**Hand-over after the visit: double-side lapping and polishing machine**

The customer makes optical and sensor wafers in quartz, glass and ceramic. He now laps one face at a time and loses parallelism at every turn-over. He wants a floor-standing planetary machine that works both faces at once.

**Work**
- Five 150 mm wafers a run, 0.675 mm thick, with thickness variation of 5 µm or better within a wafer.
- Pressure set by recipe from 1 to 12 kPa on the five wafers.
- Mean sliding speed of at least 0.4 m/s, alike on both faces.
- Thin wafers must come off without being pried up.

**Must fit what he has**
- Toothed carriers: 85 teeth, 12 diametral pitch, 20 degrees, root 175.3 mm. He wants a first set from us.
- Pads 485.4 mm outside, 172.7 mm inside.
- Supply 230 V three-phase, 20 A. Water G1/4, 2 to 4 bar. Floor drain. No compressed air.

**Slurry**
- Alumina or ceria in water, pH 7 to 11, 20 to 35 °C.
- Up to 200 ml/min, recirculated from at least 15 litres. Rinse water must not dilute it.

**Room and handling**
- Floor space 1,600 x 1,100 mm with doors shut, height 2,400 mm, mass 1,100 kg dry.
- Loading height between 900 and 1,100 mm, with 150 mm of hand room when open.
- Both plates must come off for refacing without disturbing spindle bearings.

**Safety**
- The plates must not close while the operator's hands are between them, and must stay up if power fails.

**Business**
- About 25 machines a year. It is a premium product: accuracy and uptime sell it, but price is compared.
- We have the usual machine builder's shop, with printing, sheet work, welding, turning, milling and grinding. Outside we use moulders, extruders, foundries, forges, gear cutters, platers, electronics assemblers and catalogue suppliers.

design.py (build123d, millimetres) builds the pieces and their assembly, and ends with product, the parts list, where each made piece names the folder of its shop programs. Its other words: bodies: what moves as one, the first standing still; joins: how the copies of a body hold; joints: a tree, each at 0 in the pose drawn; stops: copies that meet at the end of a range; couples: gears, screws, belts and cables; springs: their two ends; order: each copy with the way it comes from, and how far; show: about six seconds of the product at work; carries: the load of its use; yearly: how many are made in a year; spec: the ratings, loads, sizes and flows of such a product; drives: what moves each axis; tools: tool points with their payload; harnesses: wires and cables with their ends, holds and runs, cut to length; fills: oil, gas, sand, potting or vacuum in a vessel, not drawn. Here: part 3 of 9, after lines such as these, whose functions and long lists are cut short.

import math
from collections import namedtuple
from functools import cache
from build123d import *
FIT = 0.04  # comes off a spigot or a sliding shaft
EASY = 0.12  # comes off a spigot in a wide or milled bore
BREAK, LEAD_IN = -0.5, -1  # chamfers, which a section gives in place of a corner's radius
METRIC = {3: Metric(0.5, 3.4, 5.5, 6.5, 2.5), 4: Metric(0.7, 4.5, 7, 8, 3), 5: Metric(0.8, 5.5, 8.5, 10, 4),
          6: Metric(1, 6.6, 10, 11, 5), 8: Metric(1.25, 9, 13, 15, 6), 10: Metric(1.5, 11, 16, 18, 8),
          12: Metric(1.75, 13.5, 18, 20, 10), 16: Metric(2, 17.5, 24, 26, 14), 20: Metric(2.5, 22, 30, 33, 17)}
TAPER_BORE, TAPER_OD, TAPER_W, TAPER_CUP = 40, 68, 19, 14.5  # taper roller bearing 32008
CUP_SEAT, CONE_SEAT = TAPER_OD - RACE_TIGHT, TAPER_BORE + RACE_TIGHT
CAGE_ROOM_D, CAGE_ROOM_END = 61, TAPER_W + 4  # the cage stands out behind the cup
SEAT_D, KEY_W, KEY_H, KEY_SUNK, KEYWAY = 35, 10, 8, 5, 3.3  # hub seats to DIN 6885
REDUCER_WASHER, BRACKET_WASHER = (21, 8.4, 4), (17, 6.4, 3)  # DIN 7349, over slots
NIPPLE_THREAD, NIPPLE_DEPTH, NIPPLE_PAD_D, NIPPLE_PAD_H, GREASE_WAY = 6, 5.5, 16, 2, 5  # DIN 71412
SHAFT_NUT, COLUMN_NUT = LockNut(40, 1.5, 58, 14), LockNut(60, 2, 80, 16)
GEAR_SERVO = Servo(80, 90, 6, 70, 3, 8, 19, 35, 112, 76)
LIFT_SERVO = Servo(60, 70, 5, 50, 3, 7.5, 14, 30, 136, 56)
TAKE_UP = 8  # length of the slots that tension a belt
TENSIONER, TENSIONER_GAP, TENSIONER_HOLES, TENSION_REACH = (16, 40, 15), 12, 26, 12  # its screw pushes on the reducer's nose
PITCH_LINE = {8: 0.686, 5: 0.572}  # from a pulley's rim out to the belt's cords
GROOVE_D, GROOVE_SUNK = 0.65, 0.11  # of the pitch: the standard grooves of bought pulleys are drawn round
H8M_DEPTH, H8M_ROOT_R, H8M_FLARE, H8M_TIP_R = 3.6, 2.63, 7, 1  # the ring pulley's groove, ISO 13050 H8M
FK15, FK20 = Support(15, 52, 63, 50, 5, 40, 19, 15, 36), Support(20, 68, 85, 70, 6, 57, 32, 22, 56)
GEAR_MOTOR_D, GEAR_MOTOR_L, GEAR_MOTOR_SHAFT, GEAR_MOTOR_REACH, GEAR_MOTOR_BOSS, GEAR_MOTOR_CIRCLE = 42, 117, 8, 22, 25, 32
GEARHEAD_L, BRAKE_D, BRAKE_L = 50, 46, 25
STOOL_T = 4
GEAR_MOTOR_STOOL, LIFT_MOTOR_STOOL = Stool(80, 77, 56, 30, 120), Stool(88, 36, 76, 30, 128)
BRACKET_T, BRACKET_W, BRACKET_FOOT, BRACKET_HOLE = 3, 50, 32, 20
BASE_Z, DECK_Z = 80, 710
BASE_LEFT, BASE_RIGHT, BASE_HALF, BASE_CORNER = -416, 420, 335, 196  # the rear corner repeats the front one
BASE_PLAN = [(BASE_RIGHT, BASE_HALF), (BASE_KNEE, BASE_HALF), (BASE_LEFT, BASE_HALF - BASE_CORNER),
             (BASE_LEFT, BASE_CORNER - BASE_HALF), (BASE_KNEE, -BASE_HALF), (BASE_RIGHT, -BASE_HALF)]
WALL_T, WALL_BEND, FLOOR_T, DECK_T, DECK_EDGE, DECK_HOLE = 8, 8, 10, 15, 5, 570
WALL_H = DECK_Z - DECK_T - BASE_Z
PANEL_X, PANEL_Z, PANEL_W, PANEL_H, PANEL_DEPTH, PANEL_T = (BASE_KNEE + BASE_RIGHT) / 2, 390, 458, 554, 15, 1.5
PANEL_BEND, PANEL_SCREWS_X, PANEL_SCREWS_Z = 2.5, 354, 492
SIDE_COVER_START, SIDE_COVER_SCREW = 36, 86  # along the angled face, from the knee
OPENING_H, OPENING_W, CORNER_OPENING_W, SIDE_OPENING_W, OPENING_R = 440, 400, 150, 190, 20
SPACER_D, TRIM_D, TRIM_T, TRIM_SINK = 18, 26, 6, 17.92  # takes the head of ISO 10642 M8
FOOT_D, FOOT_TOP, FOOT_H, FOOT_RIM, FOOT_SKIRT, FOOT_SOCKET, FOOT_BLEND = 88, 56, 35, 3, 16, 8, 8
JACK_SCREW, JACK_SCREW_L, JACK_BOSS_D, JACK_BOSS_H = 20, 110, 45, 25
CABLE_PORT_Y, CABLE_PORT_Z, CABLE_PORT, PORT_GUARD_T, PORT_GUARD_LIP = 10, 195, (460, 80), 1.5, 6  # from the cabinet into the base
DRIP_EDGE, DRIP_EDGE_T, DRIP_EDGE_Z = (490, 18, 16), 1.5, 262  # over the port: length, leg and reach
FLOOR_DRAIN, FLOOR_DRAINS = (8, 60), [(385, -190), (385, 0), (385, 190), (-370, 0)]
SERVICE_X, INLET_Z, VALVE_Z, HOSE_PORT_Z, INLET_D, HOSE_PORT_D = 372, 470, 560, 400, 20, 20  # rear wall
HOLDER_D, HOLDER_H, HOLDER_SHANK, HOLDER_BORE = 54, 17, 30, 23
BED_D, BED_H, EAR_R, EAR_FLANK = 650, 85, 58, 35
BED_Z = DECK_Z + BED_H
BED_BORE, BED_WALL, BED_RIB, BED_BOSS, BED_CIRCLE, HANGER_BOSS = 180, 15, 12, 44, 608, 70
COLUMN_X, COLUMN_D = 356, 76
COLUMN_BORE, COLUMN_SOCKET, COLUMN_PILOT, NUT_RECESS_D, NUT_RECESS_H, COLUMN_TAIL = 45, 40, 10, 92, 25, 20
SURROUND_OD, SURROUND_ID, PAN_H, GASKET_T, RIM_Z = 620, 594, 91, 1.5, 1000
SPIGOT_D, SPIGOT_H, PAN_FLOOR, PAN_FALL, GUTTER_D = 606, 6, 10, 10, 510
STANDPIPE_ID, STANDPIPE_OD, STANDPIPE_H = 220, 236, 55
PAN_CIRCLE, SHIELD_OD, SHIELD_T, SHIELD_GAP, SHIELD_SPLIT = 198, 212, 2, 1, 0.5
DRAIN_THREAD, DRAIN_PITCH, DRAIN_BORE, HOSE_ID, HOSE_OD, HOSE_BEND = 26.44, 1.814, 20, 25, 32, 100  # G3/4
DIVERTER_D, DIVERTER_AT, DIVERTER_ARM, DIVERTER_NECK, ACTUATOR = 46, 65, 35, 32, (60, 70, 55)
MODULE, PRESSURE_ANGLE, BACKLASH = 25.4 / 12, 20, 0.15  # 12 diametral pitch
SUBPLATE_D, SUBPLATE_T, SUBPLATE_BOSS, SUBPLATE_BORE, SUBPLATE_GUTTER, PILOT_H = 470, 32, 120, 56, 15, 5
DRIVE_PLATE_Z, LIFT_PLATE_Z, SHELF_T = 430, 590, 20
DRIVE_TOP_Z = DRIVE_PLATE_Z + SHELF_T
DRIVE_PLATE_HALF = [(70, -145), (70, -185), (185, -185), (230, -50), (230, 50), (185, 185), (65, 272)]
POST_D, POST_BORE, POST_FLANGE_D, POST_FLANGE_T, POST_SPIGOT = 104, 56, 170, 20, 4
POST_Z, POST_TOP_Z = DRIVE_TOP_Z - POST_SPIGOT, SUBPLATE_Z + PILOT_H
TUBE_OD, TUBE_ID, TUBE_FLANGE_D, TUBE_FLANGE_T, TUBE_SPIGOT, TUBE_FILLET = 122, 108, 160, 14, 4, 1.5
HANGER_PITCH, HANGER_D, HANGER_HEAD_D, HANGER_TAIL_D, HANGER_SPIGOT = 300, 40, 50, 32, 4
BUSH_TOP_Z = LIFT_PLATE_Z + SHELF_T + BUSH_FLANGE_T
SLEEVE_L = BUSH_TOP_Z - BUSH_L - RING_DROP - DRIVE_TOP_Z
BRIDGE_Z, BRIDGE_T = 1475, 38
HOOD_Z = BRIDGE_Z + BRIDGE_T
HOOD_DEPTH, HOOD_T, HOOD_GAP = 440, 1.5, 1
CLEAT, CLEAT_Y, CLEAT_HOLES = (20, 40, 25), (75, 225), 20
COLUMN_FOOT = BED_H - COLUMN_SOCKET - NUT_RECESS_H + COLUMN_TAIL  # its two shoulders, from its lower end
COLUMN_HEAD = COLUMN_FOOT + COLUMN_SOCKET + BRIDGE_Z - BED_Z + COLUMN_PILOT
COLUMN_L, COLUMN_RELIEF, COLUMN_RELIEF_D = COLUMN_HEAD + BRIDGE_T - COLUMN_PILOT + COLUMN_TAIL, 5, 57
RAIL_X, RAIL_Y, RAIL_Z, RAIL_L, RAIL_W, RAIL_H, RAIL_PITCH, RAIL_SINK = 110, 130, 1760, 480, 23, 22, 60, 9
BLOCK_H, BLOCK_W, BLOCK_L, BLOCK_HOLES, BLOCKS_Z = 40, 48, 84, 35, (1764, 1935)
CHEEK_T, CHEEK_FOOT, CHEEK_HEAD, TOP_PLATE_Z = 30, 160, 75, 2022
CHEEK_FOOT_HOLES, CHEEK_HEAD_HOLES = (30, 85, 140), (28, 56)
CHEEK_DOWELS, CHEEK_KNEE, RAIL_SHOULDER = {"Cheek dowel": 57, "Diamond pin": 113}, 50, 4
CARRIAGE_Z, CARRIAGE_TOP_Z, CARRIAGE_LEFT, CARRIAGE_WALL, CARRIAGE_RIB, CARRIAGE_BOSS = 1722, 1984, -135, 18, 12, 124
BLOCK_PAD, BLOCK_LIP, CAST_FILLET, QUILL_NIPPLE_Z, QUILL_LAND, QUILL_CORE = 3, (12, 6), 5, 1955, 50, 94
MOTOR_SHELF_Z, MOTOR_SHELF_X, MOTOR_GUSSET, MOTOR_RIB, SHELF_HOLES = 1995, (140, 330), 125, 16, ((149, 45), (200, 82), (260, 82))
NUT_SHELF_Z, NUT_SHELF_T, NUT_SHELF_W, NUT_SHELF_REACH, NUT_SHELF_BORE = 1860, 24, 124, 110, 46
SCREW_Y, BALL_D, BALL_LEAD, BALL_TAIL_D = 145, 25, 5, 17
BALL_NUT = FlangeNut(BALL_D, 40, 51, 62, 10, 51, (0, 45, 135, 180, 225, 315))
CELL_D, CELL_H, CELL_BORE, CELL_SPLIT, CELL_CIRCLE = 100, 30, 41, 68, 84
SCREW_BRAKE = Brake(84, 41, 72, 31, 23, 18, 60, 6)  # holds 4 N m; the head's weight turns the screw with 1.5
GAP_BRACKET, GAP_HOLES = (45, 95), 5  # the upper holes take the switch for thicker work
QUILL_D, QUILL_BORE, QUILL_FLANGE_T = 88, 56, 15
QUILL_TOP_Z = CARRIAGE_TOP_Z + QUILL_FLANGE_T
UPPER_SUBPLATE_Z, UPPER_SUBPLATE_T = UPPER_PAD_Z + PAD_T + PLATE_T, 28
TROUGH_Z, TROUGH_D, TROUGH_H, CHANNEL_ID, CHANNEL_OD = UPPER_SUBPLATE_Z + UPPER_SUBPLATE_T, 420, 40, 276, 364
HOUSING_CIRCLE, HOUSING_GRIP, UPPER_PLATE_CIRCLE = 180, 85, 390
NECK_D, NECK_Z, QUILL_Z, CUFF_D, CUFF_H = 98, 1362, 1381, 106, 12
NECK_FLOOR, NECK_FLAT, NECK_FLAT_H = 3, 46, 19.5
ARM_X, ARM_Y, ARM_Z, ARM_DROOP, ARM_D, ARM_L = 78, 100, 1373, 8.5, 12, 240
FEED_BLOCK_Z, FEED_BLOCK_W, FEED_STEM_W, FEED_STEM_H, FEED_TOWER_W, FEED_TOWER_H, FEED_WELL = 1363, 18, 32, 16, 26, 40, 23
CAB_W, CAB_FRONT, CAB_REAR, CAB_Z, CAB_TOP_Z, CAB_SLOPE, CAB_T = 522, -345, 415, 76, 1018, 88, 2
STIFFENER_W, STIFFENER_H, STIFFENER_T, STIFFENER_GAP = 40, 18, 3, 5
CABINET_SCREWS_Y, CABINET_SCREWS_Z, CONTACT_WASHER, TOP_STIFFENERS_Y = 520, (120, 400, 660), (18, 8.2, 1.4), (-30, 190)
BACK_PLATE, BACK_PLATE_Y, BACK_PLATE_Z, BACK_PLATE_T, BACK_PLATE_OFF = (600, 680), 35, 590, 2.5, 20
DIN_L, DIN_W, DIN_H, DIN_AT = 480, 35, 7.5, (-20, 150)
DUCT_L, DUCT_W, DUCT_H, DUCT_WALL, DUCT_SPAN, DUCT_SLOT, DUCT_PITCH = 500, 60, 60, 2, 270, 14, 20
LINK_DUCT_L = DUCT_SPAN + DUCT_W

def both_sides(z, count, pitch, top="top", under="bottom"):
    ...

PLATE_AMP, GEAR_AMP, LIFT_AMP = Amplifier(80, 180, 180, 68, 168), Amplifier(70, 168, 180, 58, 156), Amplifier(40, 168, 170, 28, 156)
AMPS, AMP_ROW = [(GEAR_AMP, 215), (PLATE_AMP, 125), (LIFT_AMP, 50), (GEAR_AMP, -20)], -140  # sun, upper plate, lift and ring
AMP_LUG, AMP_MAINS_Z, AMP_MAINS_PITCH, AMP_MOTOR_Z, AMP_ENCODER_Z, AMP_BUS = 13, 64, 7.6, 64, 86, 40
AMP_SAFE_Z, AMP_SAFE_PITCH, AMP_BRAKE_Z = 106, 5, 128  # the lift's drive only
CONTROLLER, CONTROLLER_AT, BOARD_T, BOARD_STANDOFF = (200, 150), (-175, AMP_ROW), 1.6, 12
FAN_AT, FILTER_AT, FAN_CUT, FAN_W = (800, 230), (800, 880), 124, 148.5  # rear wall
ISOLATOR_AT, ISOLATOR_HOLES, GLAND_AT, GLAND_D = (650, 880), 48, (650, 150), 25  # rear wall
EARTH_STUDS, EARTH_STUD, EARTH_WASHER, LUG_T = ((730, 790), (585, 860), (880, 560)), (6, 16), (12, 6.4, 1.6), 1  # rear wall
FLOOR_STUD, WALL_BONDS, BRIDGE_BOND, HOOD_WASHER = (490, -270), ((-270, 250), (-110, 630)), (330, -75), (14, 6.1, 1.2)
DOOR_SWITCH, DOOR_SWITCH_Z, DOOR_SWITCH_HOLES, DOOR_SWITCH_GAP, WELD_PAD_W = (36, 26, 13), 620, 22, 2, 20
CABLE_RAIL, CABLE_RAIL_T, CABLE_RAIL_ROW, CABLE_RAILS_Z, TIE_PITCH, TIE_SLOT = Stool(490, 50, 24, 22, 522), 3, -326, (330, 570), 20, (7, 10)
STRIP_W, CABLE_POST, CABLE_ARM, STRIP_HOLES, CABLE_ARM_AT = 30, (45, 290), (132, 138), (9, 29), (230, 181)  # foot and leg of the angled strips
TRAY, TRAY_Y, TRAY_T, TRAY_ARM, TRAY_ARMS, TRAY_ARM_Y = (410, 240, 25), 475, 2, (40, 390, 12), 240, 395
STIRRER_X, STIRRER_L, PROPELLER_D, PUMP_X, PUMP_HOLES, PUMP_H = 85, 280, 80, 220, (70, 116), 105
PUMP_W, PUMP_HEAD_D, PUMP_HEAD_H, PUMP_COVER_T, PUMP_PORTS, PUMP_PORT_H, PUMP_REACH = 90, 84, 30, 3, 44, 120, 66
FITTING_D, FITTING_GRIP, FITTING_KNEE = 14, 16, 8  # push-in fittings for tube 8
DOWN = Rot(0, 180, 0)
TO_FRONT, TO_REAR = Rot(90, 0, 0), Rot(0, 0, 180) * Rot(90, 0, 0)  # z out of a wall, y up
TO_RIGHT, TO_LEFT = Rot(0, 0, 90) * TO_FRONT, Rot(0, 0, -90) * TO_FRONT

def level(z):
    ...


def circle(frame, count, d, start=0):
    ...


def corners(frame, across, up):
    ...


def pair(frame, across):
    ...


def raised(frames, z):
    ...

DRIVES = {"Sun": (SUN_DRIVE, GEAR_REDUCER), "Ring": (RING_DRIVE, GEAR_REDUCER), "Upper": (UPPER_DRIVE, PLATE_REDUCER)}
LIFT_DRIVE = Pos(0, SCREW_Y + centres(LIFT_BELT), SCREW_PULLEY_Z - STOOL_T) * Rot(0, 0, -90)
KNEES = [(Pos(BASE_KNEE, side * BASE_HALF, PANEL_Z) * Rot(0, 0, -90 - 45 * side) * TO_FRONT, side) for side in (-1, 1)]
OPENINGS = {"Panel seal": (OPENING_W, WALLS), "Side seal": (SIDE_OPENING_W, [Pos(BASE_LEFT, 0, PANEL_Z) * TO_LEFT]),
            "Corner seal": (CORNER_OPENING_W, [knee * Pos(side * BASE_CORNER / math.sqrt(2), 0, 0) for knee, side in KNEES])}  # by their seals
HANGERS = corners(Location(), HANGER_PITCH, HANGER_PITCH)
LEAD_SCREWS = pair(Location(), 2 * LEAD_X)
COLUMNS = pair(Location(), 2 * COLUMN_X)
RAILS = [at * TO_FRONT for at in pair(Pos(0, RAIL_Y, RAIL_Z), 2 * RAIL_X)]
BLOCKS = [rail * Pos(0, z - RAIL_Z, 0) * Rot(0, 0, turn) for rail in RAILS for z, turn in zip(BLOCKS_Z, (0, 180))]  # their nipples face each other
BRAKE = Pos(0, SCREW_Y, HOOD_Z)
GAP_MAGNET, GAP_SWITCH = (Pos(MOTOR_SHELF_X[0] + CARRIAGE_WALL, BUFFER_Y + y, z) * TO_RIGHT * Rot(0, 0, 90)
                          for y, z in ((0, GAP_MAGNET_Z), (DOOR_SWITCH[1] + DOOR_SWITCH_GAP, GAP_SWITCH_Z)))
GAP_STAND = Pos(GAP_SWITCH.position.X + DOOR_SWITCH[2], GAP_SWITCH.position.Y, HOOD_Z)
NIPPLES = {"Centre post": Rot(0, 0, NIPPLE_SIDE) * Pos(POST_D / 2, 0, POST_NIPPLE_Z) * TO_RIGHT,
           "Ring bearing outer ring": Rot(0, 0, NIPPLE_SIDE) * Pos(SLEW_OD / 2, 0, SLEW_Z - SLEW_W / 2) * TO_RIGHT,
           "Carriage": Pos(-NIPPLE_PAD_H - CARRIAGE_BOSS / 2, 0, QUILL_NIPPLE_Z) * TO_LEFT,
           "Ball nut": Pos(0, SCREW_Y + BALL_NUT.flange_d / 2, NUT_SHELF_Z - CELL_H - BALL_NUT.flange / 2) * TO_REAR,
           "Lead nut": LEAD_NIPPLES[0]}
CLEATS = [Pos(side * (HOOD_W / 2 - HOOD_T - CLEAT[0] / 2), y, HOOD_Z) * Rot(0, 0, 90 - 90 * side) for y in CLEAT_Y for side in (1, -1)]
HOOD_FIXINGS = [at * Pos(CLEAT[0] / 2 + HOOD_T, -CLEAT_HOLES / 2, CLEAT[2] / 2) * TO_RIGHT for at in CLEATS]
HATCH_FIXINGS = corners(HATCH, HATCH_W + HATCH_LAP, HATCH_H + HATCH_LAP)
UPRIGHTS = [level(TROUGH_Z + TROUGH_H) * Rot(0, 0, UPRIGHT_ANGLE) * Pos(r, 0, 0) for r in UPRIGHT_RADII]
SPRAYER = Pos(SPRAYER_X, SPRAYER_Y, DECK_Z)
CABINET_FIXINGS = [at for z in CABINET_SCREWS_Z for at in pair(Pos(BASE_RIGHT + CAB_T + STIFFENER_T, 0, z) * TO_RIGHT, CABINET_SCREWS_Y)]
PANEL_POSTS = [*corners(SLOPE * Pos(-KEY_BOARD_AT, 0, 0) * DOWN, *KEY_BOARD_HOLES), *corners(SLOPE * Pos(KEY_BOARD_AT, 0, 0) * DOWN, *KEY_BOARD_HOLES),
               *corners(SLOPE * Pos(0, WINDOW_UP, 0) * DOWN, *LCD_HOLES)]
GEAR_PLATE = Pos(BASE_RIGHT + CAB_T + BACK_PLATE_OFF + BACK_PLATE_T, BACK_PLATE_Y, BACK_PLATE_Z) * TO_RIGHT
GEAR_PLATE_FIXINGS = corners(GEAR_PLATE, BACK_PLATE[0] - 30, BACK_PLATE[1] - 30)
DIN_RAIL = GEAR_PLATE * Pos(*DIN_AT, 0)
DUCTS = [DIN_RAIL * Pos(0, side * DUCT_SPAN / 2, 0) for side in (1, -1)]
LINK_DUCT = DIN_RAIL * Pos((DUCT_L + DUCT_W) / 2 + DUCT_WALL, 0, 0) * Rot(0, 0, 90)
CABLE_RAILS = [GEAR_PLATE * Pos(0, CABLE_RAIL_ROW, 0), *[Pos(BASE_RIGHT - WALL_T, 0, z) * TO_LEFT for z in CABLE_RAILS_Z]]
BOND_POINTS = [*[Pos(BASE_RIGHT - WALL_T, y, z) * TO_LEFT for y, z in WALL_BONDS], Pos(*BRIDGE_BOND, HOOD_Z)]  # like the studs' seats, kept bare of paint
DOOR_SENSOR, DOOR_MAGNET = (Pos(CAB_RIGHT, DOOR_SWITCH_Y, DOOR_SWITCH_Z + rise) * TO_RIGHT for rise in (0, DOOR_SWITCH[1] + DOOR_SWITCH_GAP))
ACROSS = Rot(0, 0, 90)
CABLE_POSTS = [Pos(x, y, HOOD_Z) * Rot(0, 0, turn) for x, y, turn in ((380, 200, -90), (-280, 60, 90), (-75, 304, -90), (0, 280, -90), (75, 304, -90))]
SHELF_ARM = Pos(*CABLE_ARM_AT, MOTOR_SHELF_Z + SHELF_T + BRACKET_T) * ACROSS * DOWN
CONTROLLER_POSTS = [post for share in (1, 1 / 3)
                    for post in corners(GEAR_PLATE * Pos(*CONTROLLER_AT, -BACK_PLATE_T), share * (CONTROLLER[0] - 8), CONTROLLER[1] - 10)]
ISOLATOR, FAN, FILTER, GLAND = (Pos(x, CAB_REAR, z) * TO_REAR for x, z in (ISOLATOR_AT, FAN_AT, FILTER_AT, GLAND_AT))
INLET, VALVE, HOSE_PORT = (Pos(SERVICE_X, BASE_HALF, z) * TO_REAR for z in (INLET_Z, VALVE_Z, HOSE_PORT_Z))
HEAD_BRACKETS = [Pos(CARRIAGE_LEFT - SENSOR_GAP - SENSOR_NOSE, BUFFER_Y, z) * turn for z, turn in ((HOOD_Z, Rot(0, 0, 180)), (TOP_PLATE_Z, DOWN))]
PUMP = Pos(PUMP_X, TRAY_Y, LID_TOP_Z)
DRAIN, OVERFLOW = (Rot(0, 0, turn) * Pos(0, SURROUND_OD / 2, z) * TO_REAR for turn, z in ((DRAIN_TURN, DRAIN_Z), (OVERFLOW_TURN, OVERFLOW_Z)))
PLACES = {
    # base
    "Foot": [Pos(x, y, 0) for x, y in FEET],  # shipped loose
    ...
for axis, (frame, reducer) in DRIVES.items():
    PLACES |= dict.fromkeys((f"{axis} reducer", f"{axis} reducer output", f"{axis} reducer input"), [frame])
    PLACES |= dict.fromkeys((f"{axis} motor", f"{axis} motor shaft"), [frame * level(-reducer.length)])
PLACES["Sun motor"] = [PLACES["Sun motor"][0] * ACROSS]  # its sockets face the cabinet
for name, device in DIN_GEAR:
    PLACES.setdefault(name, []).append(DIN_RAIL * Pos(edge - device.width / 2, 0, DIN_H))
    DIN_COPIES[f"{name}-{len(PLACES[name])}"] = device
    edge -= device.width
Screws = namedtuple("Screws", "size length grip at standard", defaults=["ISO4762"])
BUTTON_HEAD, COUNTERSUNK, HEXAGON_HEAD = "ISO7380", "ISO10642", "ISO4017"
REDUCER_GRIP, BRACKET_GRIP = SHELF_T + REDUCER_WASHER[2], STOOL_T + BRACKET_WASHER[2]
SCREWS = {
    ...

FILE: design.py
    "Head sensor screw": Screws(6, 16, BRACKET_T,
                                [at for bracket in HEAD_BRACKETS for at in pair(bracket * Pos(BRACKET_HOLE, 0, BRACKET_T) * Rot(0, 0, 90), BRACKET_W - 18)]),
    "Cheek screw": Screws(12, 45, BRIDGE_T - 13, [cheek * Pos(0, y, 13 - BRIDGE_T) * DOWN for cheek in PLACES["Cheek"] for y in CHEEK_FOOT_HOLES]),
    "Top plate screw": Screws(10, 35, SHELF_T, [cheek * Pos(0, y, TOP_PLATE_Z + SHELF_T - HOOD_Z) for cheek in PLACES["Cheek"] for y in CHEEK_HEAD_HOLES]),
    "Rail screw": Screws(6, 25, RAIL_H - RAIL_SINK,
                         [rail * Pos(0, (k + 0.5) * RAIL_PITCH - RAIL_L / 2, RAIL_H - RAIL_SINK) for rail in RAILS for k in range(RAIL_L // RAIL_PITCH)]),
    "Block screw": Screws(6, 25, CARRIAGE_WALL, [at for block in BLOCKS for at in corners(block * level(BLOCK_H + CARRIAGE_WALL), BLOCK_HOLES, BLOCK_HOLES)]),
    "Quill screw": Screws(8, 30, QUILL_FLANGE_T, circle(level(QUILL_TOP_Z), 6, (QUILL_D + CARRIAGE_BOSS) / 2, 30)),
    "Shelf screw": Screws(8, 35, SHELF_T, [Pos(x, side * y, MOTOR_SHELF_Z + SHELF_T) for x, y in SHELF_HOLES for side in (-1, 1)]),
    "Cell screw": Screws(6, 35, NUT_SHELF_T, circle(Pos(0, SCREW_Y, NUT_SHELF_Z + NUT_SHELF_T), 6, CELL_CIRCLE, 30)),
    "Ball nut screw": Screws(6, 20, BALL_NUT.flange,
                             [PLACES["Ball nut"][0] * Rot(0, 0, a) * Pos(BALL_NUT.circle / 2, 0, -BALL_NUT.flange) * DOWN for a in BALL_NUT.holes]),
    "Support screw": Screws(6, 35, FK20.flange, circle(Pos(0, SCREW_Y, TOP_PLATE_Z + SHELF_T + FK20.flange), 4, FK20.circle, 45)),
    "Brake screw": Screws(4, 50, SCREW_BRAKE.height, circle(BRAKE * level(SCREW_BRAKE.height), 3, SCREW_BRAKE.circle, 30)),
    "Gap magnet screw": Screws(4, 20, DOOR_SWITCH[2], pair(GAP_MAGNET * level(DOOR_SWITCH[2]), DOOR_SWITCH_HOLES), BUTTON_HEAD),
    "Gap switch screw": Screws(4, 25, DOOR_SWITCH[2] + BRACKET_T, pair(GAP_SWITCH * DOWN, DOOR_SWITCH_HOLES), BUTTON_HEAD),
    "Gap bracket screw": Screws(6, 16, BRACKET_T, [GAP_STAND * Pos(GAP_BRACKET[0] - x, 0, BRACKET_T) for x in STRIP_HOLES]),
    "Lift motor screw": Screws(5, 20, LIFT_SERVO.flange + STOOL_T, circle(LIFT_DRIVE * level(-LIFT_SERVO.flange) * DOWN, 4, LIFT_SERVO.circle, 45)),
    "Lift bracket screw": Screws(6, 20, BRACKET_GRIP, corners(PLACES["Lift motor bracket"][0] * level(BRACKET_GRIP), LIFT_MOTOR_STOOL.holes, 44)),
    "Cleat screw": Screws(6, 35, CLEAT[2], [at * Pos(0, CLEAT_HOLES / 2, CLEAT[2]) for at in CLEATS]),
    "Hood screw": Screws(6, 12, HOOD_T + HOOD_WASHER[2], raised(HOOD_FIXINGS, HOOD_WASHER[2]), BUTTON_HEAD),
    "Hood cover screw": Screws(5, 10, 2 * HOOD_T, raised(HATCH_FIXINGS, HOOD_T), BUTTON_HEAD),
    "Quill cap screw": Screws(5, 25, QUILL_Z - NECK_Z - 5.5, circle(level(NECK_Z + 5.5) * DOWN, 4, (QUILL_D + TAPER_OD) / 2, 45)),
    "Housing screw": Screws(10, 100, HOUSING_GRIP, circle(level(TROUGH_Z + HOUSING_GRIP), 6, HOUSING_CIRCLE)),
    "Upper plate screw": Screws(10, 30, UPPER_SUBPLATE_T - 12, circle(level(TROUGH_Z - 12), 8, UPPER_PLATE_CIRCLE)),
    "Trough screw": Screws(6, 45, TROUGH_H - 7, circle(level(TROUGH_Z + TROUGH_H - 7), 4, (TROUGH_D + CHANNEL_OD) / 2, 67.5)),
    "Upright screw": Screws(5, 30, 15, [at * level(-15) * DOWN for at in UPRIGHTS]),
    "Feed block screw": Screws(5, 70, ARM_Y + FEED_BLOCK_W / 2 - NECK_FLAT,
                               pair(Pos(0, ARM_Y + FEED_BLOCK_W / 2, FEED_BLOCK_Z + FEED_STEM_H / 2) * TO_REAR, 18)),
    "Cabinet screw": Screws(8, 16, CAB_T + STIFFENER_T + CONTACT_WASHER[2], raised(CABINET_FIXINGS, CONTACT_WASHER[2])),
    "Mounting screw": Screws(8, 16, BACK_PLATE_T, GEAR_PLATE_FIXINGS, BUTTON_HEAD),
    "Din rail screw": Screws(5, 8, 1, pair(DIN_RAIL * level(1), DIN_L - 160), BUTTON_HEAD),
    "Duct screw": Screws(5, 8, DUCT_WALL, [at for duct, length in zip((*DUCTS, LINK_DUCT), (DUCT_L, DUCT_L, LINK_DUCT_L))
                                           for at in pair(duct * level(DUCT_WALL), length - 120)], BUTTON_HEAD),
    "Cable rail screw": Screws(5, 10, CABLE_RAIL_T, [at for rail in CABLE_RAILS for at in pair(rail * level(CABLE_RAIL_T), CABLE_RAIL.holes)], BUTTON_HEAD),
    "Cable post screw": Screws(6, 16, BRACKET_T, [post * Pos(CABLE_POST[0] - x, 0, BRACKET_T) for post in CABLE_POSTS for x in STRIP_HOLES]),
    "Cable arm screw": Screws(6, 12, BRACKET_T, [SHELF_ARM * Pos(CABLE_ARM[0] - x, 0, 0) * DOWN for x in STRIP_HOLES]),
    "Door switch screw": Screws(4, 20, DOOR_SWITCH[2] + CAB_T, pair(DOOR_SENSOR * level(DOOR_SWITCH[2]), DOOR_SWITCH_HOLES), BUTTON_HEAD),
    "Magnet screw": Screws(4, 20, DOOR_SWITCH[2], pair(DOOR_MAGNET * DOWN, DOOR_SWITCH_HOLES), BUTTON_HEAD),
    "Servo drive screw": Screws(4, 10, 4, [GEAR_PLATE * Pos(u + i * amp.holes_x / 2, AMP_ROW + i * amp.holes_y / 2, 4) for amp, u in AMPS for i in (-1, 1)]),
    "Controller screw": Screws(3, 8, BOARD_T, raised(CONTROLLER_POSTS, BOARD_STANDOFF + BOARD_T)),
    "Board screw": Screws(3, 8, BOARD_T, raised(PANEL_POSTS, BOARD_STANDOFF + BOARD_T)),
    "Earth screw": Screws(6, 10, EARTH_WASHER[2] + LUG_T, raised(BOND_POINTS, EARTH_WASHER[2] + LUG_T)),
    "Isolator screw": Screws(4, 14, CAB_T + 3, corners(ISOLATOR * level(3), ISOLATOR_HOLES, ISOLATOR_HOLES), BUTTON_HEAD),
    "Valve screw": Screws(4, 14, WALL_T, pair(VALVE, 24), BUTTON_HEAD),
    "Tray screw": Screws(10, 20, FLOOR_T, [at for y in (225, 295) for at in pair(Pos(PANEL_X, y, BASE_Z + FLOOR_T), TRAY_ARMS)]),
    "Pump screw": Screws(6, 16, 4, corners(PUMP * level(4), *PUMP_HOLES)),
}
for axis, (frame, reducer) in DRIVES.items():
    servo = reducer.servo
    SCREWS[f"{axis} reducer screw"] = Screws(8, 40, REDUCER_GRIP, circle(frame * level(REDUCER_GRIP), 4, reducer.circle, 45), HEXAGON_HEAD)  # a spanner passes under the belt
    SCREWS[f"{axis} motor screw"] = Screws(servo.screw, 20 if servo is GEAR_SERVO else 25, servo.flange,
                                           circle(frame * level(-reducer.length - servo.flange) * DOWN, 4, servo.circle, 45))
PLACES |= {name: screws.at for name, screws in SCREWS.items()}
CHEEK_PINS = [at for name in CHEEK_DOWELS for at in PLACES[name]]


def behind(name, sheet=0):
    """Where the nuts of a set of screws sit: behind their grip, and behind a sheet that they are clinched in."""
    return [at * level(-SCREWS[name].grip - sheet) * DOWN for at in SCREWS[name].at]


PLACES |= {"Lift motor nut": behind("Lift motor screw"), "Blade nut": behind("Blade screw"), "Servo drive nut": behind("Servo drive screw", BACK_PLATE_T),
           "Plate nut": behind("Din rail screw", BACK_PLATE_T) + behind("Duct screw", BACK_PLATE_T) + behind("Cable rail screw", BACK_PLATE_T)[:2],
           "Gap switch nut": behind("Gap switch screw"), "Bracket washer": raised(PLACES["Lift bracket screw"], -BRACKET_WASHER[2]),
           "Reducer washer": [at for axis in DRIVES for at in raised(PLACES[f"{axis} reducer screw"], -REDUCER_WASHER[2])]}

# ================================================================ Features
LOW = (Align.CENTER, Align.CENTER, Align.MIN)
CUT = Mode.SUBTRACT


def within(piece, frames):
    """Frames of the product, in a piece's own coordinates."""
    return [PLACES[piece][0].inverse() * frame for frame in frames]


def outline(points, plane=Plane.XY, radius=0):
    """A closed sketch through points (u, v) or (u, v, radius); a negative radius is a chamfer."""
    with BuildSketch(plane) as sketch:
        Polygon(*[point[:2] for point in points], align=None)
        for point in points:
            if size := (point[2] if len(point) > 2 else radius):
                corner = sketch.vertices().sort_by_distance((*point[:2], 0))[0]
                fillet(corner, size) if size > 0 else chamfer(corner, -size)
    return sketch.sketch


def turned(*points, mode=Mode.ADD):
    """Revolves a section given as (diameter, z) or (diameter, z, radius)."""
    revolve(outline([(d / 2, *rest) for d, *rest in points], Plane.XZ), Axis.Z, mode=mode)


def slab(points, start, end, plane=Plane.XY, radius=0, mode=Mode.ADD):
    extrude(outline(points, plane.offset(start), radius), end - start, dir=plane.z_dir, mode=mode)


def disc(d, start, end, mode=Mode.ADD, at=(Location(),)):
    with Locations(*raised(at, start)):
        Cylinder(d / 2, end - start, align=LOW, mode=mode)


def bore(d, start, end, at=(Location(),)):
    disc(d, start, end, CUT, at)


def drilled(d, start, end, at):
    """A hole that has the drill's point under its start."""
    bore(d, start, end, at)
    with Locations(*[frame * DOWN for frame in raised(at, start)]):
        Cone(d / 2, 0, 0.3 * d, align=LOW, mode=CUT)


def pad(width, height, start, end, radius=0, mode=Mode.ADD, at=(Location(),)):
    with BuildSketch(*raised(at, start)) as sketch:
        RectangleRounded(width, height, radius) if radius else Rectangle(width, height)
    extrude(sketch.sketch, end - start, mode=mode)


def block(xs, ys, zs, mode=Mode.ADD):
    with Locations((xs[0], ys[0], zs[0])):
        Box(xs[1] - xs[0], ys[1] - ys[0], zs[1] - zs[0], align=Align.MIN, mode=mode)


def slot(width, length, start, end, at, mode=CUT):
    with BuildSketch(*raised(at, start)) as sketch:
        SlotOverall(length, width)
    extrude(sketch.sketch, end - start, mode=mode)


def hexagon(flats, start, end, mode=Mode.ADD):
    with BuildSketch(Plane.XY.offset(start)) as sketch:
        RegularPolygon(flats / 2, 6, major_radius=False)
    extrude(sketch.sketch, end - start, mode=mode)


def clear_holes(piece, name, sunk=0, only=slice(None)):
    """Clearance holes for a set of screws, counterbored if their heads are sunk."""
    screws = SCREWS[name]
    at = within(piece, screws.at[only])
    bore(METRIC[screws.size].clear, -screws.grip - 1, 1, at)
    if sunk:
        bore(METRIC[screws.size].counterbore, 0, sunk, at)


def tap(size, depth, at):
    """Blind tapped holes: the core hole runs three pitches past the thread."""
    pitch = METRIC[size].pitch
    bore(size, -depth, 0, at)
    bore(size - pitch, -depth - 3 * pitch, -depth, at)


def thread_depth(screws):
    return math.ceil(screws.length - screws.grip + 2 * METRIC[screws.size].pitch)


def tapped_holes(piece, name, through=0, only=slice(None)):
    """The tapped holes of a set of screws: blind, or through a wall of that thickness."""
    screws = SCREWS[name]
    at = raised(within(piece, screws.at[only]), -screws.grip)
    bore(screws.size, -through, 0, at) if through else tap(screws.size, thread_depth(screws), at)


def dowel_holes(piece, name, size, only=slice(None)):
    """Reamed, with room under both ends of the pin."""
    bore(size[0], -2, size[1] + 2, within(piece, PLACES[name][only]))

def nipple_hole(piece, depth):
    """The thread of a grease nipple, and the way from it to the bearing."""
    at = within(piece, [NIPPLES[piece]])
    bore(NIPPLE_THREAD, -NIPPLE_DEPTH - 2.5, 0, at)
    bore(GREASE_WAY, -depth, 0, at)


def reducer_slots(piece, axis, way):
    """The slots in which a reducer is pushed back to tension its belt, and the holes of the block that pushes."""
    (frame, reducer), k = DRIVES[axis], list(DRIVES).index(axis)
    seats = raised(SCREWS[f"{axis} reducer screw"].at, -REDUCER_WASHER[2])
    for width, frames in ((reducer.nose + 1, [frame * level(SHELF_T)]), (METRIC[8].clear, seats)):
        at = [Pos(spot.position) * Rot(0, 0, way) for spot in within(piece, raised(frames, -SHELF_T / 2))]
        slot(width, width + TAKE_UP, -SHELF_T / 2, SHELF_T / 2, at)
    tapped_holes(piece, "Tension block screw", through=SHELF_T, only=slice(2 * k, 2 * k + 2))


def chamfered_bore(d, start, end):
    turned((0, start), (d + 2, start), (d, start + 1), (d, end - 1), (d + 2, end), (0, end), mode=CUT)


def keyed_bore(d, width, start, end):
    chamfered_bore(d, start, end)
    block((0, d / 2 + KEYWAY), (-width / 2, width / 2), (start, end), CUT)


def rim_d(pitch, teeth):
    return pitch * teeth / math.pi - 2 * PITCH_LINE[pitch]


def toothed_rim(pitch, teeth, start, end):
    with BuildSketch(Plane.XY.offset(start)) as sketch:
        Circle(rim_d(pitch, teeth) / 2)
        with PolarLocations(rim_d(pitch, teeth) / 2 - GROOVE_SUNK * pitch, teeth):
            Circle(GROOVE_D * pitch / 2, mode=CUT)
    extrude(sketch.sketch, end - start)


def h8m_rim(teeth, start, end):
    """Each groove has a round root and flanks that flare to the tips' radii, so that the belt's tooth rolls in and out."""
    rim_r = rim_d(8, teeth) / 2
    flare = math.radians(H8M_FLARE)
    apex = -H8M_ROOT_R / math.sin(flare)
    mouth = (H8M_DEPTH - apex) * math.tan(flare)
    groove = outline([(apex, 0, H8M_ROOT_R), (H8M_DEPTH, -mouth), (H8M_DEPTH, mouth)])
    with BuildSketch(Plane.XY.offset(start)) as sketch:
        Circle(rim_r)
        with PolarLocations(rim_r - H8M_DEPTH + H8M_ROOT_R, teeth):
            add(groove, mode=CUT)
        fillet([tip for tip in sketch.vertices() if math.isclose(math.hypot(tip.X, tip.Y), rim_r, abs_tol=0.001)], H8M_TIP_R)
    extrude(sketch.sketch, end - start)


def gear(teeth, root_d, tip_d, thinned):
    """The face of an involute wheel with a tooth on +x."""
    pitch_r = MODULE * teeth / 2
    base_r = pitch_r * math.cos(math.radians(PRESSURE_ANGLE))

    def involute(r):
        return math.tan(math.acos(base_r / r)) - math.acos(base_r / r)

    def flank(tooth, side):
        for r in (root_d / 2, (root_d + tip_d) / 4, tip_d / 2)[::-side]:
            half = (math.pi * MODULE / 2 - thinned) / (2 * pitch_r) + involute(pitch_r) - involute(r)
            angle = 2 * math.pi * tooth / teeth + side * half
            yield r * math.cos(angle), r * math.sin(angle)

    edges = []
    for tooth in range(teeth):
        rise, fall, following = list(flank(tooth, -1)), list(flank(tooth, 1)), next(flank(tooth + 1, -1))
        edges += [Edge.make_three_point_arc(*rise), Edge.make_line(rise[2], fall[0]), Edge.make_three_point_arc(*fall), Edge.make_line(fall[2], following)]
    return Face(Wire(edges))


def mirrored(half):
    return half + [(-x, y) for x, y in reversed(half)]


def rectangle(width, height):
    return [(width / 2, height / 2), (-width / 2, height / 2), (-width / 2, -height / 2), (width / 2, -height / 2)]


def left_of(a, b):
    way = (Vector(*b) - Vector(*a)).normalized()
    return Vector(-way.Y, way.X)


def inset(points, distance):
    """A counter-clockwise outline, moved inward."""
    moved = []
    for before, corner, after in zip(points[-1:] + points, points, points[1:] + points[:1]):
        a, b = left_of(before, corner), left_of(corner, after)
        moved.append(tuple(Vector(*corner) + (a + b) * (distance / (1 + a.dot(b))))[:2])
    return moved


def folded(points, t, r, start, end, plane=Plane.XY):
    """Sheet of thickness t that lies left of a line through points, bent at each with inside radius r."""
    edges, ends = [], []
    for side in (0, t):
        last = first = Vector(*points[0]) + left_of(*points[:2]) * side
        for before, corner, after in zip(points, points[1:], points[2:]):
            a, b = left_of(before, corner), left_of(corner, after)
            reach = r + t if a.cross(b).Z > 0 else -r
            centre = Vector(*corner) + (a + b) * (reach / (1 + a.dot(b)))
            arc = [centre + way * (side - reach) for way in (a, (a + b).normalized(), b)]
            edges += [Edge.make_line(last, arc[0]), Edge.make_three_point_arc(*arc)]
            last = arc[2]
        ends.append((first, Vector(*points[-1]) + left_of(*points[-2:]) * side))
        edges.append(Edge.make_line(last, ends[-1][1]))
    edges += [Edge.make_line(*tips) for tips in zip(*ends)]
    extrude(plane.offset(start) * Face(Wire.combine(edges)[0]), end - start, dir=plane.z_dir)


def flange(a, b, t, r, depth, frame=Location()):
    """Folds the edge a to b of a face at z = 0 down by depth; the face lies left of the edge, which is where the bend begins."""
    way = Vector(*b) - Vector(*a)
    plane = Plane(frame * Plane(Vector(*b), x_dir=-left_of(a, b), z_dir=-way).location)
    folded([(r + t, -depth), (r + t, 0), (-t, 0)], t, r, 0, way.length, plane)


def pan(points, t, r, depth, relief=0):
    """A face at z = 0 with every edge folded down; each flange ends short of its corners by relief."""
    flat = inset(points, r + t)
    sides = [(Vector(*a), Vector(*b)) for a, b in zip(flat, flat[1:] + flat[:1])]
    ends = [[tuple(near + (far - near).normalized() * relief)[:2] for near, far in (side, side[::-1])] for side in sides]
    slab(sum(ends, []) if relief else flat, -t, 0)
    for a, b in ends:
        flange(a, b, t, r, depth)


# ================================================================ Sockets, in their units' coordinates: z leads out, x from pin to pin
def clamp_row(height, row):
    return Pos(row.x, row.side * height / 2, row.z) * Rot(-90 * row.side, 0, 0)


def wire_entries(frame, count, pitch):
    pad(min(pitch - 1.2, 8), 6, -7, 0, mode=CUT, at=[frame * Pos((k - (count - 1) / 2) * pitch, 0, 0) for k in range(count)])


def drive_sockets(size):
    height = size.height - 2 * AMP_LUG
    top = {"mains": AMP_MAINS_Z} | ({"hands": AMP_SAFE_Z} if size is LIFT_AMP else {})
    under = {"motor": AMP_MOTOR_Z, "encoder": AMP_ENCODER_Z} | ({"gap": AMP_SAFE_Z, "brake": AMP_BRAKE_Z} if size is LIFT_AMP else {})
    return {**{name: Pos(0, height / 2, z) * Rot(-90, 0, 0) for name, z in top.items()}, **{name: Pos(0, -height / 2, z) * TO_FRONT for name, z in under.items()},
            "bus in": Pos(0, -AMP_BUS, size.depth), "bus out": Pos(0, AMP_BUS, size.depth)}


def servo_sockets(size):
    """For power and encoder: on the side, or on the end of the small motor."""
    if size is LIFT_SERVO:
        return pair(level(-size.length - SOCKET_H) * DOWN, 26)
    return [Pos(0, size.square / 2 + SOCKET_H, z) * TO_REAR for z in (-0.3 * size.length, 0.45 * size.encoder - size.length)]


SOCKET_H = 12
ISOLATOR_CLAMPS, ISOLATOR_W = both_sides(-30, 3, 15), 58
CONTACT_CLAMPS, DISPLAY_SOCKET, FAN_CLAMPS = level(-46) * ACROSS * DOWN, Pos(60, -15, -9) * DOWN, Pos(FAN_CUT / 2 - 0.2, -48, -62) * Rot(0, 90, 0)
CELL_GLAND, VALVE_SOCKET = Rot(0, 0, 30) * Pos(0, CELL_D / 2 + 12, CELL_H / 2) * TO_REAR, Pos(0, 37, 45) * TO_REAR
BRAKE_GLAND, SWITCH_GLAND = Pos(0, SCREW_BRAKE.d / 2 + 6, 30) * TO_REAR, Pos(DOOR_SWITCH[0] / 2, 0, DOOR_SWITCH[2] / 2) * TO_RIGHT
GEAR_MOTOR_SOCKET, BRAKE_MOTOR_SOCKET = (level(-length - SOCKET_H) * DOWN for length in (GEAR_MOTOR_L, GEAR_MOTOR_L + BRAKE_L))  # M12
PUMP_SOCKET = Pos(PUMP_W / 2 + SOCKET_H, 0, 50) * TO_RIGHT  # M12
DIVERTER_SOCKET = Pos(-ACTUATOR[0] / 2 - SOCKET_H, DIVERTER_NECK + 20, DIVERTER_AT + 22) * TO_LEFT  # M12
UNION_PORT, ELBOW_PORT = level(FITTING_KNEE + FITTING_GRIP), Pos(FITTING_KNEE + FITTING_GRIP, 0, FITTING_KNEE) * TO_RIGHT


# ================================================================ Made pieces: base
def make_foot():
    socket, floor = JACK_SCREW + 0.5, FOOT_H - FOOT_SOCKET
    with BuildPart() as foot:
        turned((0, 0), (FOOT_D, 0), (FOOT_D, FOOT_RIM), (FOOT_TOP, FOOT_SKIRT, FOOT_BLEND), (FOOT_TOP, FOOT_H, LEAD_IN),
               (socket, FOOT_H, LEAD_IN), (socket, floor), (0, floor))
    return foot.part


def make_jack_boss():
    with BuildPart() as boss:
        turned((JACK_SCREW, 0), (JACK_BOSS_D, 0), (JACK_BOSS_D, JACK_BOSS_H, LEAD_IN), (JACK_SCREW, JACK_BOSS_H))
    return boss.part


def make_base_floor():
    """A leak runs out through its slots, far below the cable port."""
    with BuildPart() as floor:
        slab([(x, y, WALL_BEND if x < 0 else 0) for x, y in inset(BASE_PLAN, WALL_T)], 0, FLOOR_T)
        bore(METRIC[JACK_SCREW].clear, 0, FLOOR_T, PLACES["Foot"])
        slot(*FLOOR_DRAIN, 0, FLOOR_T, [Pos(*at) * ACROSS for at in FLOOR_DRAINS])
        clear_holes("Base floor", "Tray screw")
    return floor.part


def make_base_wall():
    """Front, angled corners, left side and rear in one plate, with a service opening in each face."""
    with BuildPart() as wall:
        folded(BASE_PLAN, WALL_T, WALL_BEND, 0, WALL_H)
        for width, frames in OPENINGS.values():
            pad(width, OPENING_H, -WALL_T - 1, 1, OPENING_R, CUT, within("Base wall", frames))
        tapped_holes("Base wall", "Panel screw", through=WALL_T)
        tapped_holes("Base wall", "Cover screw", through=WALL_T)
        clear_holes("Base wall", "Valve screw")
        bore(INLET_D + 0.5, -WALL_T, 0, within("Base wall", [INLET]))
        bore(HOSE_PORT_D, -WALL_T, 0, within("Base wall", PLACES["Hose grommet"]))
    return wall.part


def make_end_wall():
    with BuildPart() as wall:
        block((WALL_T - BASE_HALF, BASE_HALF - WALL_T), (0, WALL_H), (0, WALL_T))
        pad(*CABLE_PORT, 0, WALL_T, OPENING_R, CUT, [Pos(CABLE_PORT_Y, CABLE_PORT_Z - BASE_Z, 0)])
        tapped_holes("End wall", "Cabinet screw", through=WALL_T)
        tapped_holes("End wall", "Earth screw", through=WALL_T, only=slice(2))
        tapped_holes("End wall", "Cable rail screw", through=WALL_T, only=slice(2, 6))
    return wall.part


def make_drip_edge():
    """Leads what runs down the end wall away from the cable port."""
    length, leg, reach = DRIP_EDGE
    with BuildPart() as strip:
        folded([(-reach, reach), (0, 0), (leg, 0)], DRIP_EDGE_T, DRIP_EDGE_T, -length / 2, length / 2, Plane.YZ)
    return strip.part


def make_deck():
    with BuildPart() as deck:
        slab([(x, y, WALL_BEND + WALL_T if x < 0 else 0) for x, y in BASE_PLAN], 0, DECK_T)
        fillet(deck.edges().group_by(Axis.Z)[-1].sort_by(Axis.X)[:-1], DECK_EDGE)
        bore(DECK_HOLE, 0, DECK_T)
        bore(COLUMN_BORE + 10, 0, DECK_T, COLUMNS)
        bore(HOLDER_SHANK + 1, -DECK_T, 0, within("Deck", [SPRAYER]))
        clear_holes("Deck", "Bed screw")
    return deck.part


def make_access_panel():
    with BuildPart() as panel:
        pan(rectangle(PANEL_W, PANEL_H), PANEL_T, PANEL_BEND, PANEL_DEPTH)
        clear_holes("Access panel", "Panel screw", only=slice(4))
    return panel.part


def side_cover_line():
    """The outer face of the side cover in plan, from the return at its rear end to that at its front end."""
    front, rear = ([tuple((knee * Pos(side * SIDE_COVER_START, 0, out)).position)[:2] for out in (PANEL_DEPTH, 0)] for knee, side in KNEES)
    return [*reversed(rear), *inset(BASE_PLAN, -PANEL_DEPTH)[2:4], *front]


def make_side_cover():
    """Wraps round both angled corners and the left side; its top and bottom flanges are mitred."""
    line, bend = side_cover_line(), PANEL_BEND + PANEL_T
    half = PANEL_H / 2 - bend
    setbacks = [bend, *[bend * math.tan(math.radians(22.5)) + 0.6] * 2, bend]
    with BuildPart() as cover:
        folded(line, PANEL_T, PANEL_BEND, -half, half)
        for a, b, start, end in zip(line[1:], line[2:], setbacks, setbacks[1:]):
            way = Vector(*b) - Vector(*a)
            face = Plane(Vector(*a), x_dir=way, z_dir=-left_of(a, b)).location
            flange((start, -half), (way.length - end, -half), PANEL_T, PANEL_BEND, PANEL_DEPTH, face)
            flange((way.length - end, half), (start, half), PANEL_T, PANEL_BEND, PANEL_DEPTH, face)
        mitres = [Pos(*line[2], 0) * Rot(0, 0, -22.5), Pos(*line[3], 0) * Rot(0, 0, 22.5)]
        for z in (half, -half - bend - 1):
            pad(3 * PANEL_DEPTH, 1, z, z + bend + 1, mode=CUT, at=mitres)
        clear_holes("Side cover", "Cover screw")
    return cover.part


def make_panel_spacer():
    with BuildPart() as spacer:
        disc(SPACER_D, 0, PANEL_DEPTH - PANEL_T)
        bore(METRIC[8].clear, 0, PANEL_DEPTH)
    return spacer.part


def make_trim_washer():
    hole = METRIC[8].clear
    with BuildPart() as washer:
        turned((hole, 0), (TRIM_D, 0), (TRIM_D, TRIM_T, 3), (TRIM_SINK, TRIM_T), (hole, TRIM_T - (TRIM_SINK - hole) / 2))
    return washer.part


# ================================================================ Made pieces: bed, surround and columns
def bed_ear(side):
    slope = math.radians(EAR_FLANK)
    tip, root = COLUMN_X + EAR_R / math.sin(slope), BED_D / 2 - 60
    return [(side * root, (root - tip) * math.tan(slope)), (side * tip, 0), (side * root, (tip - root) * math.tan(slope))][::side]


def bed_footprint():
    with BuildSketch() as plan:
        Circle(BED_D / 2)
        for side in (-1, 1):
            Polygon(*bed_ear(side), align=None)
        fillet([corner for corner in plan.vertices() if abs(corner.X) > COLUMN_X], EAR_R)
        fillet([corner for corner in plan.vertices() if abs(corner.Y) > EAR_R], 15)
    return plan.sketch


def bed_casting():
    """Round, ribbed underneath, with an ear for each column; slings pass through the ears."""
    rim, hub = BED_D / 2 - BED_WALL, BED_BORE / 2 + BED_WALL + 5
    with BuildPart(mode=Mode.PRIVATE) as outside:
        extrude(bed_footprint(), BED_H)
        fillet(outside.edges().group_by(Axis.Z)[-1], 4)
    with BuildPart(mode=Mode.PRIVATE) as rooms:
        with BuildSketch() as plan:
            Circle(rim)
            Circle(hub, mode=CUT)
            with PolarLocations(BED_D / 4, 8):
                Rectangle(BED_D / 2, BED_RIB, mode=CUT)
            with Locations(*HANGERS):
                Circle(HANGER_BOSS / 2, mode=CUT)
            with PolarLocations(BED_D / 2, 8, 22.5):
                SlotOverall(2 * BED_BOSS, BED_BOSS - 8, mode=CUT)
            walls = [(Vector(), rim), (Vector(), hub), *[(at.position, HANGER_BOSS / 2) for at in HANGERS]]
            ends = [corner for edge in plan.edges().filter_by(GeomType.LINE) for corner in edge.vertices()]
            fillet([corner for corner in ends if any(abs((Vector(corner) - centre).length - r) < 0.01 for centre, r in walls)], 8)
        extrude(amount=BED_H - BED_WALL)
        fillet(rooms.edges().group_by(Axis.Z)[-1], CAST_FILLET)
    add(outside.part)
    add(rooms.part, mode=CUT)
    bore(BED_BORE, 0, BED_H)
    bore(COLUMN_NUT.thread + 2, 0, BED_H, COLUMNS)


def make_bed():
    with BuildPart() as bed:
        bed_casting()
        bore(COLUMN_D, BED_H - COLUMN_SOCKET, BED_H, COLUMNS)
        bore(NUT_RECESS_D, 0, NUT_RECESS_H, COLUMNS)
        bore(HANGER_HEAD_D, 0, PILOT_H, HANGERS)
        clear_holes("Bed", "Hanger top screw", sunk=BED_H)
        tapped_holes("Bed", "Bed screw")
        tapped_holes("Bed", "Pan screw")
    return bed.part


def make_drain_pan():
    """The surround's lower tier: its floor falls from a standpipe to the gutter. If the outlet silts up, the overflow runs before the standpipe does."""
    with BuildPart() as drain_pan:
        turned((BED_BORE, 0), (SURROUND_OD, 0), (SURROUND_OD, PAN_H), (SPIGOT_D - 0.4, PAN_H), (SPIGOT_D - 0.4, PAN_H + SPIGOT_H),
               (SURROUND_ID, PAN_H + SPIGOT_H), (SURROUND_ID, PAN_FLOOR, 4), (GUTTER_D, PAN_FLOOR), (STANDPIPE_OD, PAN_FLOOR + PAN_FALL, 4),
               (STANDPIPE_OD, STANDPIPE_H), (STANDPIPE_ID, STANDPIPE_H), (STANDPIPE_ID, PAN_FLOOR, 3), (BED_BORE, PAN_FLOOR))
        bore(DRAIN_THREAD, (SURROUND_ID - SURROUND_OD) / 2 - 6, 0, within("Drain pan", [DRAIN, OVERFLOW]))
        clear_holes("Drain pan", "Pan screw")
    return drain_pan.part


def make_tube_shield():
    """Two halves close the bed's bore round the ring tube, and keep spray off the drives."""
    with BuildPart() as shield:
        disc(SHIELD_OD, 0, SHIELD_T)
        bore(TUBE_OD + 2 * SHIELD_GAP, 0, SHIELD_T)
        block((-SHIELD_OD, SHIELD_OD), (-SHIELD_OD, SHIELD_SPLIT / 2), (0, SHIELD_T), CUT)
        clear_holes("Tube shield", "Pan screw", only=slice(2))
    return shield.part


def make_surround_gasket():
    with BuildPart() as gasket:
        disc(SURROUND_OD, 0, GASKET_T)
        bore(SPIGOT_D, 0, GASKET_T)
    return gasket.part


def make_splash_ring():
    height = RIM_Z - BED_Z - PAN_H - GASKET_T
    with BuildPart() as ring:
        turned((SPIGOT_D, 0), (SURROUND_OD, 0), (SURROUND_OD, height, 5), (SURROUND_ID, height, 2), (SURROUND_ID, SPIGOT_H), (SPIGOT_D, SPIGOT_H))
    return ring.part


def make_column():
    """Hollow, so that cables and the slurry hose pass from the base to the hood."""
    foot, head, thread, relief, body = COLUMN_FOOT, COLUMN_HEAD, COLUMN_NUT.thread, COLUMN_RELIEF_D, COLUMN_D - FIT
    with BuildPart() as column:
        turned((COLUMN_BORE, 0, 2 * LEAD_IN), (thread, 0, 3 * BREAK), (thread, foot - COLUMN_RELIEF), (relief, foot - COLUMN_RELIEF), (relief, foot),
               (body, foot, LEAD_IN), (body, head, LEAD_IN), (relief, head), (relief, head + COLUMN_RELIEF), (thread, head + COLUMN_RELIEF),
               (thread, COLUMN_L, 3 * BREAK), (COLUMN_BORE, COLUMN_L, 2 * LEAD_IN))
    return column.part


# ================================================================ Made pieces: centre post, sun and lower plate
def make_drive_plate():
    with BuildPart() as plate:
        slab(mirrored(DRIVE_PLATE_HALF), 0, SHELF_T, radius=15)
        turned((0, 0), (POST_D, 0), (POST_D, SHELF_T - 1), (POST_D + 2, SHELF_T), (0, SHELF_T), mode=CUT)
        bore(FK15.pilot, 0, SHELF_T, LEAD_SCREWS)
        bore(HANGER_TAIL_D, SHELF_T - PILOT_H, SHELF_T, HANGERS)
        reducer_slots("Drive plate", "Sun", 90)
        clear_holes("Drive plate", "Hanger foot screw")
        for name in ("Post screw", "Lead support screw", "Ring sensor screw"):
            tapped_holes("Drive plate", name, through=SHELF_T)
        tapped_holes("Drive plate", "Gear bracket screw", through=SHELF_T, only=slice(2))
    return plate.part


def make_hanger():
    """Hangs the drive plate from the bed and guides the lift plate; its head is the upper stop, and its step clamps the lower."""
    step, shoulder, length = HANGER_SPIGOT + SLEEVE_L, HANGER_SPIGOT + BUSH_TOP_Z - DRIVE_TOP_Z, HANGER_SPIGOT + DECK_Z - DRIVE_TOP_Z + PILOT_H
    tail, guide, head = HANGER_TAIL_D - FIT, HANGER_D - 2 * FIT, HANGER_HEAD_D - FIT
    with BuildPart() as hanger:
        turned((0, 0), (tail - 2, 0), (tail, 1), (tail, step), (guide - 1, step), (guide, step + 2), (guide, shoulder),
               (head, shoulder), (head, length - 1), (head - 2, length), (0, length))
        tapped_holes("Hanger", "Hanger top screw", only=slice(1))
        tapped_holes("Hanger", "Hanger foot screw", only=slice(1))
    return hanger.part


def make_stop_sleeve():
    with BuildPart() as sleeve:
        turned((HANGER_TAIL_D, 0, LEAD_IN), (HANGER_HEAD_D, 0, BREAK), (HANGER_HEAD_D, SLEEVE_L, BREAK), (HANGER_TAIL_D, SLEEVE_L, LEAD_IN))
    return sleeve.part


def make_tension_block():
    with BuildPart() as tensioner:
        Box(*TENSIONER, align=LOW)
        clear_holes("Tension block", "Tension block screw", only=slice(2))
        tapped_holes("Tension block", "Tension screw", through=TENSIONER[0], only=slice(1))
    return tensioner.part


def between_cups(d, length):
    """A housing's bore from the upper cup's shoulder to the lower's, with room for each cage."""
    lower = [(d, CAGE_ROOM_END), (CAGE_ROOM_D, CAGE_ROOM_END), (CAGE_ROOM_D, TAPER_W), (CUP_SEAT, TAPER_W)]
    return [(step, length - z) for step, z in reversed(lower)] + lower


def make_centre_post():
    """Stands still: carries the lower plate on top and the sun shaft's bearings inside."""
    length, body, flange_top = POST_TOP_Z - POST_Z, POST_D - EASY, POST_SPIGOT + POST_FLANGE_T
    with BuildPart() as post:
        turned((CUP_SEAT, 0, LEAD_IN), (body, 0, LEAD_IN), (body, POST_SPIGOT), (POST_FLANGE_D, POST_SPIGOT, BREAK), (POST_FLANGE_D, flange_top, BREAK),
               (body, flange_top, 5), (body, length, LEAD_IN), (CUP_SEAT, length, LEAD_IN), *between_cups(POST_BORE, length))
        clear_holes("Centre post", "Post screw")
        tapped_holes("Centre post", "Subplate screw")
        nipple_hole("Centre post", POST_D / 2)
    return post.part
